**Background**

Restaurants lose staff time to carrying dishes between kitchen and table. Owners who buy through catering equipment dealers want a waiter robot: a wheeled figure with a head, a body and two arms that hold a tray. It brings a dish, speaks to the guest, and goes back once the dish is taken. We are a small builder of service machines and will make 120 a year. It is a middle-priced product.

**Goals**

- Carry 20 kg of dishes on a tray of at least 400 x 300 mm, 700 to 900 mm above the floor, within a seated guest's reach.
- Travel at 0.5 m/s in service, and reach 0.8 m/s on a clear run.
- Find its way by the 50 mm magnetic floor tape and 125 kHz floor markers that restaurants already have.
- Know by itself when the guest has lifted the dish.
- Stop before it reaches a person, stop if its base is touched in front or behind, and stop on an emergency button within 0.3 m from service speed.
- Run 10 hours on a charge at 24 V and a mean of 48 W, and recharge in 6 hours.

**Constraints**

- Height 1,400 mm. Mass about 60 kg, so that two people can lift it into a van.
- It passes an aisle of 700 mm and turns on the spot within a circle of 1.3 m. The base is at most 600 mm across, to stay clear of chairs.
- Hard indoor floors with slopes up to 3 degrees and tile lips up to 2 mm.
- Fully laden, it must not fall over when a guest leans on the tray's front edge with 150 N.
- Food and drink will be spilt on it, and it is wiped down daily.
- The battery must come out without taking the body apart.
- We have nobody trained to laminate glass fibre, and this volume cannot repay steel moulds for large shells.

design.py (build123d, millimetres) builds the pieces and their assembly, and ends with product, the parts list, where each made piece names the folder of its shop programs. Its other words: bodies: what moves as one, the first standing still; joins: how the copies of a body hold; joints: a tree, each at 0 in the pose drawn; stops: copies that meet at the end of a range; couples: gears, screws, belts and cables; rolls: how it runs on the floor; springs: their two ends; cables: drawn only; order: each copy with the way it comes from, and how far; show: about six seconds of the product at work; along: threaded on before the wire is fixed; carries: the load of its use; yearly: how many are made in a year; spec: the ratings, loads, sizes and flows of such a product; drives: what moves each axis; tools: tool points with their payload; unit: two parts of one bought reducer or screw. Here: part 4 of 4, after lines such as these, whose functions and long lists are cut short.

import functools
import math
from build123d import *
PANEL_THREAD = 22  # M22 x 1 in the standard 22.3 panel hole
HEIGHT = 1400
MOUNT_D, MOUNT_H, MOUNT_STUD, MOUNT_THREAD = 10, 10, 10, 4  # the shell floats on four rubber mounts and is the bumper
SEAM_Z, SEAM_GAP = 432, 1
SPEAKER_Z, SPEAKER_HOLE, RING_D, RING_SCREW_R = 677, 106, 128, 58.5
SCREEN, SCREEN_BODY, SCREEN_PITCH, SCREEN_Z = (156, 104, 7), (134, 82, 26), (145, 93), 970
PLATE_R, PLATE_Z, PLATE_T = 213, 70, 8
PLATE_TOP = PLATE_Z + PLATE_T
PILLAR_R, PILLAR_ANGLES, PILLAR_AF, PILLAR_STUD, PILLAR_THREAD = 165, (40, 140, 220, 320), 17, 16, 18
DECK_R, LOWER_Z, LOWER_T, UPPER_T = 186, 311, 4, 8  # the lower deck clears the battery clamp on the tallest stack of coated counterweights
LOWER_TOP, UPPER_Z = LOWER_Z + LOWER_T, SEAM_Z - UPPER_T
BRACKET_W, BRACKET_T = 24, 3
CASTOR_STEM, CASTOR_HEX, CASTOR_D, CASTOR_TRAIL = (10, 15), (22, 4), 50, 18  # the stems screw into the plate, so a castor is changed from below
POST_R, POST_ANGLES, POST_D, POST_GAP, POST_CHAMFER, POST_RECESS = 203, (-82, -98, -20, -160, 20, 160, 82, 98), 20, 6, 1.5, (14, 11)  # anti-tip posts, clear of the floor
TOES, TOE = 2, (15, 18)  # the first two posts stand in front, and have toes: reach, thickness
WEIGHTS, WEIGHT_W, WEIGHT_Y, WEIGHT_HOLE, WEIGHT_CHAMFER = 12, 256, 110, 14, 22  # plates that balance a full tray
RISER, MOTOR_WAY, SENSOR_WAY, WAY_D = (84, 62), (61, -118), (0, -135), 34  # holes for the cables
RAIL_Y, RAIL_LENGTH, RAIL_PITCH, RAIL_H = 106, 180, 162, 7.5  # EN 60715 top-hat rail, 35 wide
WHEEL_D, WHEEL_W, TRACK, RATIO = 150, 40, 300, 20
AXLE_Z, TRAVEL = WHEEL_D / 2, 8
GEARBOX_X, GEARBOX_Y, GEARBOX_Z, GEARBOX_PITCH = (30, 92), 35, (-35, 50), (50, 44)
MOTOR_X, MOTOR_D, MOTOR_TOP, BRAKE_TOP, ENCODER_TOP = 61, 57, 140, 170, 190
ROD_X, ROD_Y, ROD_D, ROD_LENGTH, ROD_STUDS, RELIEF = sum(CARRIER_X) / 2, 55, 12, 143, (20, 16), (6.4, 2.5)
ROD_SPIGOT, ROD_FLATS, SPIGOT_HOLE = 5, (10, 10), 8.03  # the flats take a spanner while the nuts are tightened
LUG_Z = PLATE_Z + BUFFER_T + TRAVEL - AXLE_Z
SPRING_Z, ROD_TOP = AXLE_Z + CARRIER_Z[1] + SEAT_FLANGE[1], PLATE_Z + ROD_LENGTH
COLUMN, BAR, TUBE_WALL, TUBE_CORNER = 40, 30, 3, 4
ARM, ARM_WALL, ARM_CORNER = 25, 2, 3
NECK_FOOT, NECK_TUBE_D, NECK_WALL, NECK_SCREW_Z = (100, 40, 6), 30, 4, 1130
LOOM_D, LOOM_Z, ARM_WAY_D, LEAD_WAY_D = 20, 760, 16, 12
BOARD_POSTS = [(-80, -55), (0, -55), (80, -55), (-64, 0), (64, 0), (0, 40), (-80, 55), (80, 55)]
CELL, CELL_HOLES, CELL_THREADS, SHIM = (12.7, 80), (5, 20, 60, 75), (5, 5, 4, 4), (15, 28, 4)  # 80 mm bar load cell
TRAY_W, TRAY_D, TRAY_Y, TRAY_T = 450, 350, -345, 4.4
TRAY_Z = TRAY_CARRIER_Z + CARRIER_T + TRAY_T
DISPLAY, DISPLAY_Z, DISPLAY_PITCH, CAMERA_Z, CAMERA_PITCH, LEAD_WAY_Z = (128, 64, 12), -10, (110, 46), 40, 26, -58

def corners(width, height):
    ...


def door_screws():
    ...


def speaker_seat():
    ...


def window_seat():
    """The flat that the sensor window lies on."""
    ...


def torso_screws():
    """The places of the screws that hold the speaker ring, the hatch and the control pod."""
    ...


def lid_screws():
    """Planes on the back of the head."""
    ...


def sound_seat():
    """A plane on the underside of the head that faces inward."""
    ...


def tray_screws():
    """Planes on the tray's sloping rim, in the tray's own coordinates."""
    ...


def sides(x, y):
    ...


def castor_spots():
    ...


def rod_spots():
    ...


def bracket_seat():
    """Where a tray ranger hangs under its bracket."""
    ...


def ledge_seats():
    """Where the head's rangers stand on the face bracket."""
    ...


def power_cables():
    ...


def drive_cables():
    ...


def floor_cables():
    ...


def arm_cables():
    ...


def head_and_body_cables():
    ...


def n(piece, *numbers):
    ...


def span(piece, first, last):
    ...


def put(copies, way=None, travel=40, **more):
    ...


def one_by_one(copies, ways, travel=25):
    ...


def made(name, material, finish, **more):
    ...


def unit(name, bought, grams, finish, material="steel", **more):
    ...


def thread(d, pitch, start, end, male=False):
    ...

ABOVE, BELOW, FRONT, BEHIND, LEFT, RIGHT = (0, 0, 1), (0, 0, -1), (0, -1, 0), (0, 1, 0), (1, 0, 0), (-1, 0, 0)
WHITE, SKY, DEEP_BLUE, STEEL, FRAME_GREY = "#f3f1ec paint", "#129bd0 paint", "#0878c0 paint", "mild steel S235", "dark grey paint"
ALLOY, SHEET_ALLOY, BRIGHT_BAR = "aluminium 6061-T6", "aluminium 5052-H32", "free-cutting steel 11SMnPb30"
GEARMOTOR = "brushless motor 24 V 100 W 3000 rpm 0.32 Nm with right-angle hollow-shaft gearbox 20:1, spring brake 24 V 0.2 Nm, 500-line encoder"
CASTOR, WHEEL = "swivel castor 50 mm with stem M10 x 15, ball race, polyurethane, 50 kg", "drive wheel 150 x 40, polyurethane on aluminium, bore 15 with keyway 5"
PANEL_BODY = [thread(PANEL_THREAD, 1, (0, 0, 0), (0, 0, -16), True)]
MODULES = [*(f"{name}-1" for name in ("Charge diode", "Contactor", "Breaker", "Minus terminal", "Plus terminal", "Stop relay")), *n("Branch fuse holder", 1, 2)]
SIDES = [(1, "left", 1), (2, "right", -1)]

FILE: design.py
def pieces():
    table = {}
    for entry in (
        made("Base shell", "PA6", DEEP_BLUE), made("Battery door", "ABS", DEEP_BLUE), made("Forearm", "PA6", SKY), *(made(name, "PA6", WHITE) for name in ("Torso", "Head", "Upper arm")),
        *(made(name, "ABS", WHITE) for name in ("Front panel", "Hatch", "Head lid")), made("Tray", "ABS", "#efebdd plastic"),
        *(made(name, "acrylic", "#15181a plastic") for name in ("Visor", "Sensor window")), *(made(name, "PA12", "#1c1a18 paint") for name in ("Speaker ring", "Sensor frame")),
        *(made(name, "PA12", WHITE) for name in ("Control pod", "Neck collar", "Left hand", "Right hand")),
        *(made(name, "PA12", SKY) for name in ("Ear cap", "Left shoulder cap", "Right shoulder cap")),
        *(made(name, STEEL, FRAME_GREY) for name in ("Chassis plate", "Column", "Column foot", "Column head", "Shoulder bar", "Shoulder plate", "Neck foot", "Neck tube", "Arm tube", "Battery clamp", "Battery bar", "Counterweight")),
        *(made(name, STEEL, "zinc steel") for name in ("Skirt bracket", "Ranger bracket", "Rod foot", "End washer", "Cell shim", "Slot plate")), made("Anti tip post", ALLOY, "black paint"), made("Toe post", ALLOY, "black paint"),
        made("Lower pillar", ALLOY, "aluminium", threads=[thread(8, 1.25, (0, 0, 0), (0, 0, PILLAR_THREAD)), thread(8, 1.25, (0, 0, LOWER_Z - PLATE_TOP + RELIEF[1]), (0, 0, LOWER_Z - PLATE_TOP + PILLAR_STUD), True)]),
        made("Upper pillar", ALLOY, "aluminium", threads=[thread(8, 1.25, (0, 0, 0), (0, 0, PILLAR_THREAD)), thread(8, 1.25, (0, 0, UPPER_Z - LOWER_TOP), (0, 0, UPPER_Z - LOWER_TOP - PILLAR_THREAD))]),
        *(made(name, BRIGHT_BAR, "steel") for name in ("Inner bearing spacer", "Bar sleeve", "Arm sleeve")),
        made("Axle", "steel C45", "steel"), made("Spring", "spring steel", "blackened steel"),
        made("Guide rod", "hardened shaft steel", "steel", threads=[thread(8, 1.25, (0, 0, -ROD_SPIGOT - RELIEF[1]), (0, 0, -ROD_STUDS[0]), True), thread(8, 1.25, (0, 0, ROD_LENGTH + RELIEF[1]), (0, 0, ROD_LENGTH + ROD_STUDS[1]), True)]),
        *(made(name, ALLOY, "aluminium") for name in ("Motor carrier", "Spring cap", "Spring seat", "Bush spacer", "Spacer", "Ranger post", "Neck hub", "Upper deck")),
        *(made(name, SHEET_ALLOY, "aluminium") for name in ("Tray carrier", "Lower deck", "Driver hanger", "Board rack", "Face bracket")),
        *(made(name, "rubber NR", "black rubber") for name in ("Buffer", "Battery mat")), made("Lip pad", "foam", "black foam"), made("Battery pad", "felt", "grey felt"), made("Main board", "FR4", "green plastic"),
        unit("Gearbox", GEARMOTOR, 1300, "aluminium", "aluminium", threads=[thread(6, 1, (GEARBOX_X[1], y, z), (GEARBOX_X[1] - 11, y, z)) for y, z in corners(*GEARBOX_PITCH)]),
        unit("Gearbox output", GEARMOTOR, 330, "steel"), unit("Motor stator", GEARMOTOR, 900, "black paint"), unit("Motor rotor", GEARMOTOR, 380, "steel"),
        unit("Brake", GEARMOTOR, 400, "zinc steel"), unit("Encoder", GEARMOTOR, 50, "black plastic", "ABS"),
        unit("Wheel hub", WHEEL, 490, "aluminium", "aluminium"), unit("Tyre", WHEEL, 240, "#c8571e plastic", "polyurethane"),
        unit("Castor stem", CASTOR, 65, "zinc steel", threads=[thread(CASTOR_STEM[0], 1.5, (0, 0, PLATE_Z), (0, 0, PLATE_Z + CASTOR_STEM[1]), True)]),
        unit("Castor fork", CASTOR, 110, "zinc steel"), unit("Castor wheel", CASTOR, 60, "grey plastic", "polyurethane"),
        unit("Key", "DIN 6885 A key 5 x 5 x 25", 5, "steel"), unit("Circlip", "DIN 471 circlip 15 x 1", 0.7, "blackened steel", "spring steel", flexible=True),
        unit("Ball bushing", "linear ball bushing LM12UU, 12 x 21 x 30, sealed and greased", 42, "steel"),
        unit("Battery", "lithium-ion battery pack 24 V 25 Ah with protection board and thermistor", 4000, "#1e5ac8 plastic", "PVC"),
        unit("Fuse holder", "sealed fuse holder with blade fuse 25 A 58 V", 25, "black plastic", "PA6"), unit("Charge diode", "rail diode module 60 V 10 A", 50, "green plastic", "PA6"),
        unit("Breaker", "DC circuit breaker 25 A", 110, "white plastic", "PA6"),
        unit("Branch fuse holder", "rail fuse holder with 10 x 38 fuse 6 A", 70, "light grey plastic", "PA6"), unit("Contactor", "modular DC contactor 32 A, coil 24 V", 130, "light grey plastic", "PA6"),
        unit("Plus terminal", "rail distribution block 80 A", 60, "red plastic", "PA6"), unit("Minus terminal", "rail distribution block 80 A", 60, "blue plastic", "PA6"),
        unit("Stop relay", "rail safety relay 24 V 2 W, one instant contact and one with an off-delay of 1.2 s", 140, "yellow plastic", "PA6"),
        unit("Bumper switch", "sealed micro switch with roller lever, 1 NC 24 V 5 A, trips at 1 mm, 3 mm of overtravel", 8, "black plastic", "PA6"),
        unit("Skirt mount", "rubber mount 10 x 10 with stud M4 x 10 and thread M4, 6 N/mm in shear", 4, "black rubber", "rubber",
             threads=[thread(4, 0.7, (0, 0, MOUNT_H), (0, 0, MOUNT_H + MOUNT_STUD), True), thread(4, 0.7, (0, 0, 0), (0, 0, MOUNT_THREAD))]),
        unit("Rail", f"EN 60715 top-hat rail 35 x 7.5, {RAIL_LENGTH} long", 63, "zinc steel"),
        unit("Motor driver", "brushless servo driver 24 V 15 A with quick-stop input and brake resistor, RS-485", 260, "black paint", "aluminium"),
        unit("Face converter", "DC-DC converter 24 V to 5 V 5 A", 110, "aluminium", "aluminium"), unit("Sound converter", "DC-DC converter 24 V to 12 V 3 A", 110, "aluminium", "aluminium"),
        unit("Strip sensor", "16-point magnetic guide sensor 24 V 35 mA, RS-485", 150, "black paint", "aluminium"), unit("Marker reader", "RFID reader 125 kHz 24 V 50 mA, RS-485", 90, "black plastic", "ABS"),
        unit("Ranger", "infrared time-of-flight distance sensor, cased VL53L5CX module, 5 V 100 mA, to 2 m, 8 x 8 zones over 45 degrees, I2C with level shifter", 14, "black plastic", "ABS"),  # the controller reads all 64 zones, and compares each with the floor or the part of the robot that it has learnt there
        unit("Load cell", "bar load cell 20 kg, 80 x 12.7 x 12.7, potted to IP65", 30, "aluminium", "aluminium", threads=[thread(d, {4: 0.7, 5: 0.8}[d], (0, -y, 0), (0, -y, CELL[0])) for y, d in zip(CELL_HOLES, CELL_THREADS)]),
        unit("Voice module", "voice module with memory card and amplifier 12 V 10 W", 45, "black plastic", "ABS"), unit("Radio receiver", "remote control receiver 433 MHz 5 V 10 mA", 15, "black plastic", "ABS"),
        unit("Speaker", "loudspeaker 4 inch 8 ohm 15 W", 380, "#4a4846 plastic"),
        unit("Touch screen", "touch screen 5 inch 24 V 3 W, RS-485", 300, "black plastic", "ABS", threads=[thread(3, 0.5, (x, y, 0), (x, y, 6)) for x, y in corners(*SCREEN_PITCH)]),
        unit("Stop button", "emergency stop button 22 mm, latching, 1 NC 24 V 5 A", 45, "red plastic", "PA6", threads=PANEL_BODY),
        unit("Power button", "lit latching push button 22 mm, 2 poles, 24 V 10 A", 30, "steel", threads=PANEL_BODY), unit("Charging socket", "charging socket 22 mm, 2 poles and a break contact, 30 V 10 A", 30, "steel", threads=PANEL_BODY),
        unit("Panel nut", "panel nut M22 x 1", 7, "steel", threads=[thread(PANEL_THREAD, 1, (0, 0, 0), (0, 0, 4))]),
        unit("Face display", "dot-matrix LED display 128 x 64 mm 5 V 4 W, RS-485", 95, "black plastic", "ABS", threads=[thread(3, 0.5, (x, y, 0), (x, y, 7)) for x, y in corners(*DISPLAY_PITCH)]),
        unit("Camera", "recognition camera module 5 V 0.7 W", 18, "black plastic", "ABS", threads=[thread(3, 0.5, (x, y, 0), (x, y, 7)) for x, y in sides(CAMERA_PITCH / 2, 0)]),
        unit("Microphone", "electret microphone in a rubber holder", 3, "black rubber", "rubber"),
        unit("Tray mat", "self-adhesive silicone rubber mat 300 x 200 x 2, food grade", 140, "grey rubber", "rubber"),
        *(unit(f"{name} plug", f"keyed in-line plugs and sockets, {ways} ways, in a self-adhesive clip", 2, "white plastic", "PA6") for name, ways in (("Arm", 8), ("Head", 20))),
        *(unit(f"{name} bead", "elastic polyurethane adhesive, on primer", grams, finish, "rubber") for name, grams, finish in (("Panel", 20, "white rubber"), ("Visor", 8, "black rubber"))),
        *(unit(f"{name} grommet", f"cable grommet {d} for a {t} mm panel", grams, "black rubber", "rubber") for name, d, t, grams in (
            ("Chassis", WAY_D, PLATE_T, 7), ("Lower", WAY_D, LOWER_T, 7), ("Upper", WAY_D, UPPER_T, 7), ("Neck", ARM_WAY_D, NECK_FOOT[2], 1), ("Face", LEAD_WAY_D, BRACKET_T, 0.5),
            ("Column", LOOM_D, TUBE_WALL, 1), ("Arm", ARM_WAY_D, ARM_WALL, 0.5), ("Ranger", LEAD_WAY_D, PLATE_T, 0.5))),
    ):
        table.update(entry)
    standard = {
        "Bearing outer ring": "BEARING 6202", "Bearing inner ring": "BEARING 6202", "Lock nut": "ISO7040 M8", "Overload nut": "ISO4035 M4", "Overload screw": "ISO4026 M4x12",
        "Torso washer": "ISO7089 M6", "Foot dowel": "ISO2338 4x14", "Foot screw": "ISO4762 M8x16", "Arm washer": "ISO7089 M8", "Standoff": "STANDOFF M3x8", "Post screw": "ISO4762 M8x60", "Sensor screw": "ISO4762 M5x40",
        "Gearbox screw": "ISO4762 M6x35", "Clamp screw": "ISO4762 M6x110", "Frame screw": "ISO4762 M8x25", "Column screw": "ISO4762 M8x30", "Pillar screw": "ISO4762 M8x20", "Torso screw": "ISO4762 M6x16",
        "Bar screw": "ISO4762 M8x45", "Arm screw": "ISO4762 M8x35", "Shell screw": "ISO4762 M4x10", "Carrier screw": "ISO4762 M4x30", "Tray ranger screw": "ISO4762 M3x20",
        "Axle screw": "ISO7380 M6x12", "Deck screw": "ISO7380 M4x8", "Rail screw": "ISO7380 M5x8", "Rack screw": "ISO7380 M3x6", "Board screw": "ISO7380 M3x6", "Cell screw": "ISO7380 M5x16",
        "Tray screw": "ISO7380 M4x10", "Display screw": "ISO7380 M3x8", "Skirt screw": "ISO7380 M4x6", "Cover screw": "ISO7380 M3x8", "Ring screw": "ISO7380 M3x6", "Speaker screw": "TAPPING 2.9x9.5",
        "Window screw": "ISO7380 M3x10", "Base ranger screw": "TAPPING 2.9x22", "Hub screw": "ISO4762 M4x20", "Neck screw": "ISO4762 M4x10",
        "Hub nut": "ISO10511 M4", "Clinch nut": "CLINCH M4", "Cover insert": "INSERT M3x4", "Window insert": "INSERT M3x3", "Skirt insert": "INSERT M4x5",
        "Battery screw": "ISO7380 M4x8", "Bumper screw": "ISO4762 M3x25", "Head ranger screw": "TAPPING 2.9x22", "Floor ranger screw": "ISO4762 M3x55", "Hanger screw": "ISO7380 M5x10", "Bracket screw": "ISO7380 M3x8", "Fuse screw": "ISO7380 M3x6"}
    return {**table, **{name: {"bought": kind} for name, kind in standard.items()}}


def bodies():
    table = {"frame": ["Chassis plate-1"]}
    for k, name, _ in SIDES:
        pair = (2 * k - 1, 2 * k)
        table[f"{name} drive"] = [*(f"{piece}-{k}" for piece in ("Motor carrier", "Gearbox", "Motor stator", "Brake", "Encoder")), *span("Gearbox screw", 4 * k - 3, 4 * k),
                                  *(copy for piece in ("Ball bushing", "Bush spacer", "Spring seat", "Bearing outer ring") for copy in n(piece, *pair)), *n("Ball bushing", 2 * k + 3, 2 * k + 4)]
        table[f"{name} wheel"] = [*(f"{piece}-{k}" for piece in ("Axle", "Inner bearing spacer", "Circlip", "Gearbox output", "Wheel hub", "Tyre", "End washer", "Axle screw")),
                                  *n("Bearing inner ring", *pair), *n("Key", *pair)]
        table[f"{name} rotor"] = n("Motor rotor", k)
    for k in range(1, 5):
        table.update({f"fork {k}": n("Castor fork", k), f"castor {k}": n("Castor wheel", k)})
    return table


def joints():
    """The body stands on its castors; the lower half of a suspension's range is droop into a dip of the floor."""
    table = []
    for _, name, side in SIDES:
        table += [
            {"name": f"{name} suspension", "type": "slide", "on": "frame", "moves": f"{name} drive", "at": [side * ROD_X, 0, AXLE_Z + LUG_Z + 20], "axis": ABOVE, "range": [-TRAVEL, TRAVEL]},
            {"name": f"{name} wheel", "type": "hinge", "on": f"{name} drive", "moves": f"{name} wheel", "at": [side * ROD_X, 0, AXLE_Z], "axis": LEFT},
            {"name": f"{name} rotor", "type": "hinge", "on": f"{name} drive", "moves": f"{name} rotor", "at": [side * MOTOR_X, 0, AXLE_Z + 95], "axis": ABOVE}]
    for k, (x, y) in enumerate(castor_spots(), 1):
        table += [{"name": f"swivel {k}", "type": "hinge", "on": "frame", "moves": f"fork {k}", "at": [x, y, PLATE_Z - 5], "axis": ABOVE},
                  {"name": f"castor {k}", "type": "hinge", "on": f"fork {k}", "moves": f"castor {k}", "at": [x, y + CASTOR_TRAIL, CASTOR_D / 2], "axis": LEFT}]
    return table


def joins():
    table = [["Column-1", "Column foot-1", "weld"], ["Column head-1", "Column-1", "weld"], ["Neck tube-1", "Neck foot-1", "weld"],  # MIG fillet welds
             ["Panel bead-1", "Base shell-1", "glue"], ["Front panel-1", "Panel bead-1", "glue"], ["Visor bead-1", "Head-1", "glue"], ["Visor-1", "Visor bead-1", "glue"], ["Head plug-1", "Face bracket-1", "glue"],
             ["Battery mat-1", f"Counterweight-{WEIGHTS}", "glue"], *([pad, "Battery clamp-1", "glue"] for pad in span("Battery pad", 1, 3) + ["Lip pad-1"]), ["Lip pad-2", "Battery bar-1", "glue"],
             ["Microphone-1", "Head-1", "glue"], ["Tray mat-1", "Tray-1", "glue"], ["Neck collar-1", "Torso-1", "glue"], *([f"{piece}-{k}", on, "glue"] for k in (1, 2) for piece, on in (("Forearm", f"Upper arm-{k}"), ("Ear cap", "Head-1"), ("Arm plug", f"Arm tube-{k}")))]
    table += [[module, "Rail-1", "snap"] for module in MODULES]
    table += [[standoff, "Board rack-1", "press"] for standoff in span("Standoff", 1, len(BOARD_POSTS))]
    for on, inserts in (("Torso-1", span("Cover insert", 1, 8) + span("Cover insert", 17, 20)), ("Head-1", span("Cover insert", 9, 12)), ("Battery clamp-1", n("Clinch nut", 9, 10)),
                        ("Driver hanger-1", span("Clinch nut", 1, 4)), ("Lower deck-1", span("Clinch nut", 5, 8)), ("Chassis plate-1", span("Foot dowel", 1, 8)),
                        ("Base shell-1", span("Cover insert", 13, 16) + span("Skirt insert", 1, 4)), ("Front panel-1", span("Window insert", 1, 4))):
        table += [[insert, on, "press"] for insert in inserts]
    for k in range(1, 5):
        drive = (k + 1) // 2
        table += [[f"Spring seat-{k}", f"Motor carrier-{drive}", "press"], [f"Bearing outer ring-{k}", f"Motor carrier-{drive}", "press"], [f"Bearing inner ring-{k}", f"Axle-{drive}", "press"],
                  [f"Buffer-{k}", f"Rod foot-{k}", "glue"], [f"Buffer-{k + 4}", f"Spring cap-{k}", "glue"]]
    return table + [[f"Shoulder plate-{k}", "Shoulder bar-1", "weld"] for k in (1, 2)]


def drive_steps(k, name, side):
    out, inward, first, second = (side, 0, 0), (-side, 0, 0), 2 * k - 1, 2 * k
    return [{"group": f"{name} drive unit", "steps": [
        put(f"Motor carrier-{k}"), put(n("Ball bushing", first, second), ABOVE, 90), put(n("Bush spacer", first, second), ABOVE, 60),
        put(n("Ball bushing", first + 4, second + 4), ABOVE), put(n("Spring seat", first, second), ABOVE, 10),
        put([f"Bearing outer ring-{first}", f"Bearing inner ring-{first}"], inward), put(f"Inner bearing spacer-{k}", inward),
        put([f"Bearing outer ring-{second}", f"Bearing inner ring-{second}"], inward), put(f"Axle-{k}", out, 100), put(f"Circlip-{k}", in_place="opened"), put(n("Key", first, second), ABOVE, 10),
        put([f"{piece}-{k}" for piece in ("Gearbox", "Gearbox output", "Motor stator", "Motor rotor", "Brake", "Encoder")], inward, 70),
        put(span("Gearbox screw", 4 * k - 3, 4 * k), out), put([f"Wheel hub-{k}", f"Tyre-{k}"], out), put(f"End washer-{k}", out, 15), put(f"Axle screw-{k}", out, 20),
        put(n("Guide rod", first, second), BELOW, 190), *(put(n(piece, first, second), BELOW, 50) for piece in ("Buffer", "Rod foot", "Lock nut")),
        put(n("Spring", first, second), ABOVE, 140), put(n("Buffer", first + 4, second + 4), ABOVE, 130), put(n("Spring cap", first, second), ABOVE, 130),
        put(n("Lock nut", first + 4, second + 4), ABOVE, 80)]},
        put(f"@{name} drive unit", BELOW, 270), put(n("Foot screw", first, second), BELOW, 70)]


def arm_steps(k, name, side):
    pair, out = (2 * k - 1, 2 * k), (side, 0, 0)
    return [{"group": f"{name} arm", "steps": [
        put(f"Arm tube-{k}"), put(f"Upper arm-{k}", ABOVE, 350), put(f"Forearm-{k}", FRONT, 390), put(f"Arm grommet-{k}", in_place="threaded"), put(f"Arm plug-{k}", FRONT, 10),
        put(f"Cell shim-{k}", path=[[0, 0, 3], [0, -55, 0]]), put(f"Load cell-{k}", FRONT, 55),
        put(n("Cell screw", *pair), BELOW, 20), put(f"{name.capitalize()} hand-1", FRONT, 105), put(f"Shell screw-{pair[0]}", BELOW, 25)]},
        put(f"@{name} arm", out, 60), put(n("Arm sleeve", *pair), out), put(n("Arm washer", *pair), out, 10), put(n("Arm screw", *pair), out),
        put(f"{name.capitalize()} shoulder cap-1", ABOVE, 130), put(f"Shell screw-{pair[1]}", BEHIND, 50)]


def order():
    # The rubber grommets are squeezed into their holes
    # Every screw in steel or aluminium that has no lock nut goes in with medium-strength thread locker
    ring_ways, hatch_ways, pod_ways, lid_ways, door_ways = ([seat.z_dir for seat in seats] for seats in (*torso_screws(), lid_screws(), door_screws()))
    window, speaker, ledge, tongue = window_seat(), speaker_seat().z_dir, Plane(ledge_seats()[0]).z_dir, -Plane(bracket_seat()).z_dir
    steps = [put("Chassis plate-1"), put(span("Foot dowel", 1, 8), BELOW, 15), put(["Chassis grommet-1", *span("Ranger grommet", 1, 4)], in_place="threaded")]
    steps += [put([f"Castor stem-{k}", f"Castor fork-{k}", f"Castor wheel-{k}"], BELOW) for k in range(1, 5)]
    steps += [put(span("Anti tip post", 1, len(POST_ANGLES) - TOES) + span("Toe post", 1, TOES), BELOW), put(span("Post screw", 1, len(POST_ANGLES)), BELOW, 70), put(span("Spacer", 1, 6), BELOW, 70), put(n("Strip sensor", 1, 2) + ["Marker reader-1"], BELOW, 60), put(span("Sensor screw", 1, 6), BELOW, 45),
              put(span("Ranger post", 1, 10), BELOW, 70), put(span("Ranger", 4, 8), BELOW, 60), put(span("Floor ranger screw", 1, 10), BELOW, 60),
              *(put(weight, ABOVE, 190) for weight in span("Counterweight", 1, WEIGHTS)),
              put("Battery mat-1", ABOVE, 190),
              {"group": "battery clamp", "steps": [put("Battery clamp-1"), put(n("Clinch nut", 9, 10), FRONT, 10), put(span("Battery pad", 1, 3) + ["Lip pad-1"], BELOW, 130),
                                                   put("Fuse holder-1", BEHIND), put(n("Fuse screw", 1, 2), BEHIND)]},
              put("@battery clamp", ABOVE, 190), put(n("Clamp screw", 1, 2), ABOVE, 240),
              put(span("Lower pillar", 1, 4), ABOVE, 190), put(span("Skirt bracket", 1, 4), BELOW, 70), put(span("Frame screw", 1, 4), BELOW, 70),
              {"group": "lower deck", "steps": [put("Lower deck-1"), put(span("Clinch nut", 5, 8), BELOW, 10)]}, put("@lower deck", ABOVE), put(span("Lower grommet", 1, 4), in_place="threaded"),
              put(["Face converter-1", "Sound converter-1"], ABOVE), put(span("Deck screw", 5, 8), ABOVE), put(span("Upper pillar", 1, 4), ABOVE),
              {"group": "upper deck", "steps": [put("Upper deck-1"), {"group": "hanger", "steps": [put("Driver hanger-1"), put(span("Clinch nut", 1, 4), FRONT, 10)]},
                                                put("@hanger", BELOW), put(n("Hanger screw", 1, 2), BELOW, 100)]},
              put("@upper deck", ABOVE, 110), put(n("Upper grommet", 1, 2), in_place="threaded"),
              put(span("Pillar screw", 1, 4), ABOVE), *drive_steps(*SIDES[0]), *drive_steps(*SIDES[1]), put(n("Motor driver", 1, 2), BEHIND, 110), put(span("Deck screw", 1, 4), BEHIND, 110),
              put("Rail-1", ABOVE), put(n("Rail screw", 1, 2), ABOVE),
              *(put(module, ABOVE, 20) for module in MODULES),
              {"group": "column", "steps": [put("Column foot-1"), put("Column-1", ABOVE), put("Column head-1", ABOVE)]}, put("@column", ABOVE, 90),
              put(span("Column screw", 1, 4), ABOVE), put(span("Lock nut", 9, 12), BELOW, 20),
              {"group": "rack", "steps": [put("Board rack-1"), put(span("Standoff", 1, 8), FRONT, 15), put(["Main board-1", "Voice module-1", "Radio receiver-1"], BEHIND), put(span("Board screw", 1, 12), BEHIND)]},
              put("@rack", BEHIND, 200), put(span("Rack screw", 1, 4), BEHIND), put("Column grommet-1", in_place="threaded"),
              {"group": "base", "steps": [put("Base shell-1"), put(span("Skirt insert", 1, 4), BELOW, 10), put(span("Skirt mount", 1, 4), BELOW, 15), *one_by_one(span("Cover insert", 13, 16), door_ways, 10),
                                          put("Panel bead-1", in_place="poured"), put("Front panel-1", path=[[0, 110, 0], [0, 0, 230]]), put(span("Window insert", 1, 4), window.z_dir, 10),
                                          {"group": "sensor", "steps": [put("Sensor frame-1"), put("Ranger-1", BEHIND), put(n("Base ranger screw", 1, 2), BELOW)]},
                                          put("@sensor", FRONT), put("Sensor window-1", window.z_dir, 10), put(span("Window screw", 1, 4), window.z_dir, 15)]},
              put("@base", ABOVE, 1000), put(span("Skirt screw", 1, 4), BELOW), put(span("Spacer", 11, 14), BELOW, 70), put(n("Bumper switch", 1, 2), BELOW, 60), put(span("Bumper screw", 1, 4), BELOW),
              {"group": "torso", "steps": [put("Torso-1"), *one_by_one(span("Cover insert", 1, 8) + span("Cover insert", 17, 20), hatch_ways + pod_ways + ring_ways, 10)]},
              put("@torso", ABOVE, 600), *(put(n(piece, 1, 2), ABOVE, 100) for piece in ("Torso washer", "Torso screw")),
              *(put(n(piece, 3, 4), path=[[0, 0, SPEAKER_Z - SEAM_Z], [0, -80, 0]]) for piece in ("Torso washer", "Torso screw")),  # a long key reaches them through the speaker's opening
              {"group": "shoulders", "steps": [put("Shoulder bar-1"), put("Shoulder plate-1", LEFT), put("Shoulder plate-2", RIGHT)]},
              put("@shoulders", path=[[125, 0, 0], [0, 0, 21], [140, 0, 0], [0, 0, -21], [125, 0, 0]]), put(n("Bar sleeve", 1, 2), ABOVE, 120),
              {"group": "neck post", "steps": [put("Neck foot-1"), put("Neck tube-1", ABOVE), put("Neck grommet-1", in_place="threaded")]}, put("@neck post", ABOVE, 80), put(n("Bar screw", 1, 2), ABOVE, 120),
              {"group": "speaker", "steps": [put("Speaker ring-1"), put("Speaker-1", -speaker), put(span("Speaker screw", 1, 4), -speaker, 50)]}, put("@speaker", FRONT, 80),
              *one_by_one(span("Ring screw", 1, 4), ring_ways), *arm_steps(*SIDES[0]), *arm_steps(*SIDES[1]), put(span("Spacer", 7, 10), ABOVE),
              {"group": "tray carrier", "steps": [put("Tray carrier-1"), put(n("Ranger bracket", 1, 2), BELOW), put(span("Bracket screw", 1, 4), BELOW),
                                                  put(n("Ranger", 2, 3), tongue), put(span("Tray ranger screw", 1, 4), tongue)]}, put("@tray carrier", ABOVE, 50),
              put(n("Slot plate", 1, 2), ABOVE), put(span("Carrier screw", 1, 4), ABOVE), put(n("Overload screw", 1, 2), ABOVE), put(n("Overload nut", 1, 2), ABOVE), put("Tray-1", ABOVE, 50), put("Tray mat-1", ABOVE, 50),
              *one_by_one(span("Tray screw", 1, 4), [seat.z_dir for seat in tray_screws()]), put("Neck collar-1", ABOVE, 90),
              {"group": "head", "steps": [put("Head-1"), *one_by_one(span("Cover insert", 9, 12), lid_ways, 10),
                                          put("Visor bead-1", in_place="poured"), put("Visor-1", FRONT, 90), put("Ear cap-1", LEFT), put("Ear cap-2", RIGHT), put("Microphone-1", sound_seat().z_dir),
                                          {"group": "face", "steps": [put("Face bracket-1"), put("Face grommet-1", in_place="threaded"), put(["Face display-1", "Camera-1"], FRONT), put(span("Display screw", 1, 6), BEHIND),
                                                                      put("Head plug-1", BEHIND, 10), put(n("Ranger", 9, 10), ledge), put(span("Head ranger screw", 1, 4), ledge)]},
                                          put("@face", path=[[0, 25, 30], [0, 102, 0], [0, 20, -20], [0, 100, 0]]), put("Neck hub-1", BELOW), put(span("Hub screw", 1, 4), BELOW), put(span("Hub nut", 1, 4), path=[[0, 0, 40], [0, 190, 0]])]},
              put("@head", ABOVE, 50), put("Neck screw-1", BEHIND, 70), put("Head lid-1", BEHIND), *one_by_one(span("Cover screw", 9, 12), lid_ways),
              {"group": "pod", "steps": [put("Control pod-1"), put(["Touch screen-1", "Stop button-1", "Power button-1", "Charging socket-1"], BEHIND),
                                         put(span("Display screw", 7, 10), FRONT), put(span("Panel nut", 1, 3), FRONT)]},
              put("@pod", BEHIND, 50), *one_by_one(span("Cover screw", 5, 8), pod_ways, 50), put("Hatch-1", BEHIND, 60), *one_by_one(span("Cover screw", 1, 4), hatch_ways),
              put("Battery-1", BEHIND, 200), {"group": "battery bar", "steps": [put("Battery bar-1"), put("Lip pad-2", FRONT, 50)]},  # through the door, as in service
              put("@battery bar", BEHIND, 110), put(n("Battery screw", 1, 2), BEHIND, 110),
              put("Battery door-1", BEHIND, 90), *one_by_one(span("Cover screw", 13, 16), door_ways)]
    return steps


def springs_at(lift):
    return {f"{name} suspension": lift for _, name, _ in SIDES}


def swivels_at(angle):
    return {f"swivel {k}": angle for k in range(1, 5)}


# Laden it weighs 89 kg. With the lift of the wheel springs counted, the rear castors keep 110 N; they lift at 1 m/s2, or under 100 N on the tray's front edge.
# Then the anti-tip posts meet the floor: it goes over forward at 118 N m or on 17 degrees. Sideways it rocks on its springs from 35 N m, and goes over at 110 N m empty, 140 laden.
# The drivers ramp at 0.5 m/s2. Their quick stop brakes at 1 m/s2: 0.5 m from 1 m/s, and 0.13 m from the usual 0.5 m/s. The spring brakes hold 107 N, where a ramp of 1 in 12 pulls with 72 N.
# The bumper trips at 1.5 mm and about 40 N. The tyres grip with 218 N on a dry floor, and laden a lip of 3 mm takes 213 N: it is for level floors without sills.
PAYLOAD_KG = 20

product = {
    "name": "Restaurant waiter robot",
    "yearly": 120,
    "pieces": pieces(),
    "bodies": bodies(),
    "joins": joins(),
    "joints": joints(),
    "stops": [stop for k, name, _ in SIDES for stop in ({"joint": f"{name} suspension", "at": -TRAVEL, "between": [f"Motor carrier-{k}", f"Buffer-{2 * k}"]},
                                                        {"joint": f"{name} suspension", "at": TRAVEL, "between": [f"Spring seat-{2 * k}", f"Buffer-{2 * k + 4}"]})],
    "springs": [{"copy": f"Spring-{k}", "from": ["frame", [x, y, ROD_TOP]], "to": ["left drive" if x > 0 else "right drive", [x, y, SPRING_Z]]} for k, (x, y) in enumerate(rod_spots(), 1)],
    "couples": [{"follows": f"{name} rotor", "drive": f"{name} wheel", "ratio": side * RATIO, "between": [f"Motor rotor-{k}", f"Gearbox output-{k}"], "unit": True} for k, name, side in SIDES],
    # 0.32 N m x 20 x 0.8 efficiency, twice that at the peak; the drivers hold the motors to 2550 of their 3000 rpm: 765 degrees a second, or 1 m/s
    "drives": [{"joint": f"{name} wheel", "by": [f"Motor stator-{k}", f"Motor rotor-{k}"], "rated": 5, "peak": 10, "speed": 765, "brake": True} for k, name, _ in SIDES],
    "rolls": {"along": FRONT, "wheels": [["left wheel", "Tyre-1"], ["right wheel", "Tyre-2"], *([f"castor {k}", f"Castor wheel-{k}"] for k in range(1, 5))]},
    "tools": [{"on": "Tray-1", "at": [0, TRAY_Y, TRAY_Z], "payload_kg": PAYLOAD_KG}],
    "carries": [{"on": ["Tray-1"], "newtons": round(PAYLOAD_KG * 9.81)}],
    "cables": power_cables() + drive_cables() + floor_cables() + arm_cables() + head_and_body_cables(),
    "order": order(),
    "show": [{"move": {"roll": 400}, "seconds": 1},
             {"move": {"roll": 550, **springs_at(2)}, "seconds": 0.5},
             {"move": {"roll": 900, **springs_at(0)}, "seconds": 1},
             {"light": True, "seconds": 1},
             {"move": {"roll": 820, **swivels_at(180)}, "seconds": 0.8},
             {"move": {"roll": 0}, "seconds": 1.7}],
    "spec": {"grams": 60000, "size": [None, None, HEIGHT], "volts": 24, "watts": 48, "run_hours": 10},
}
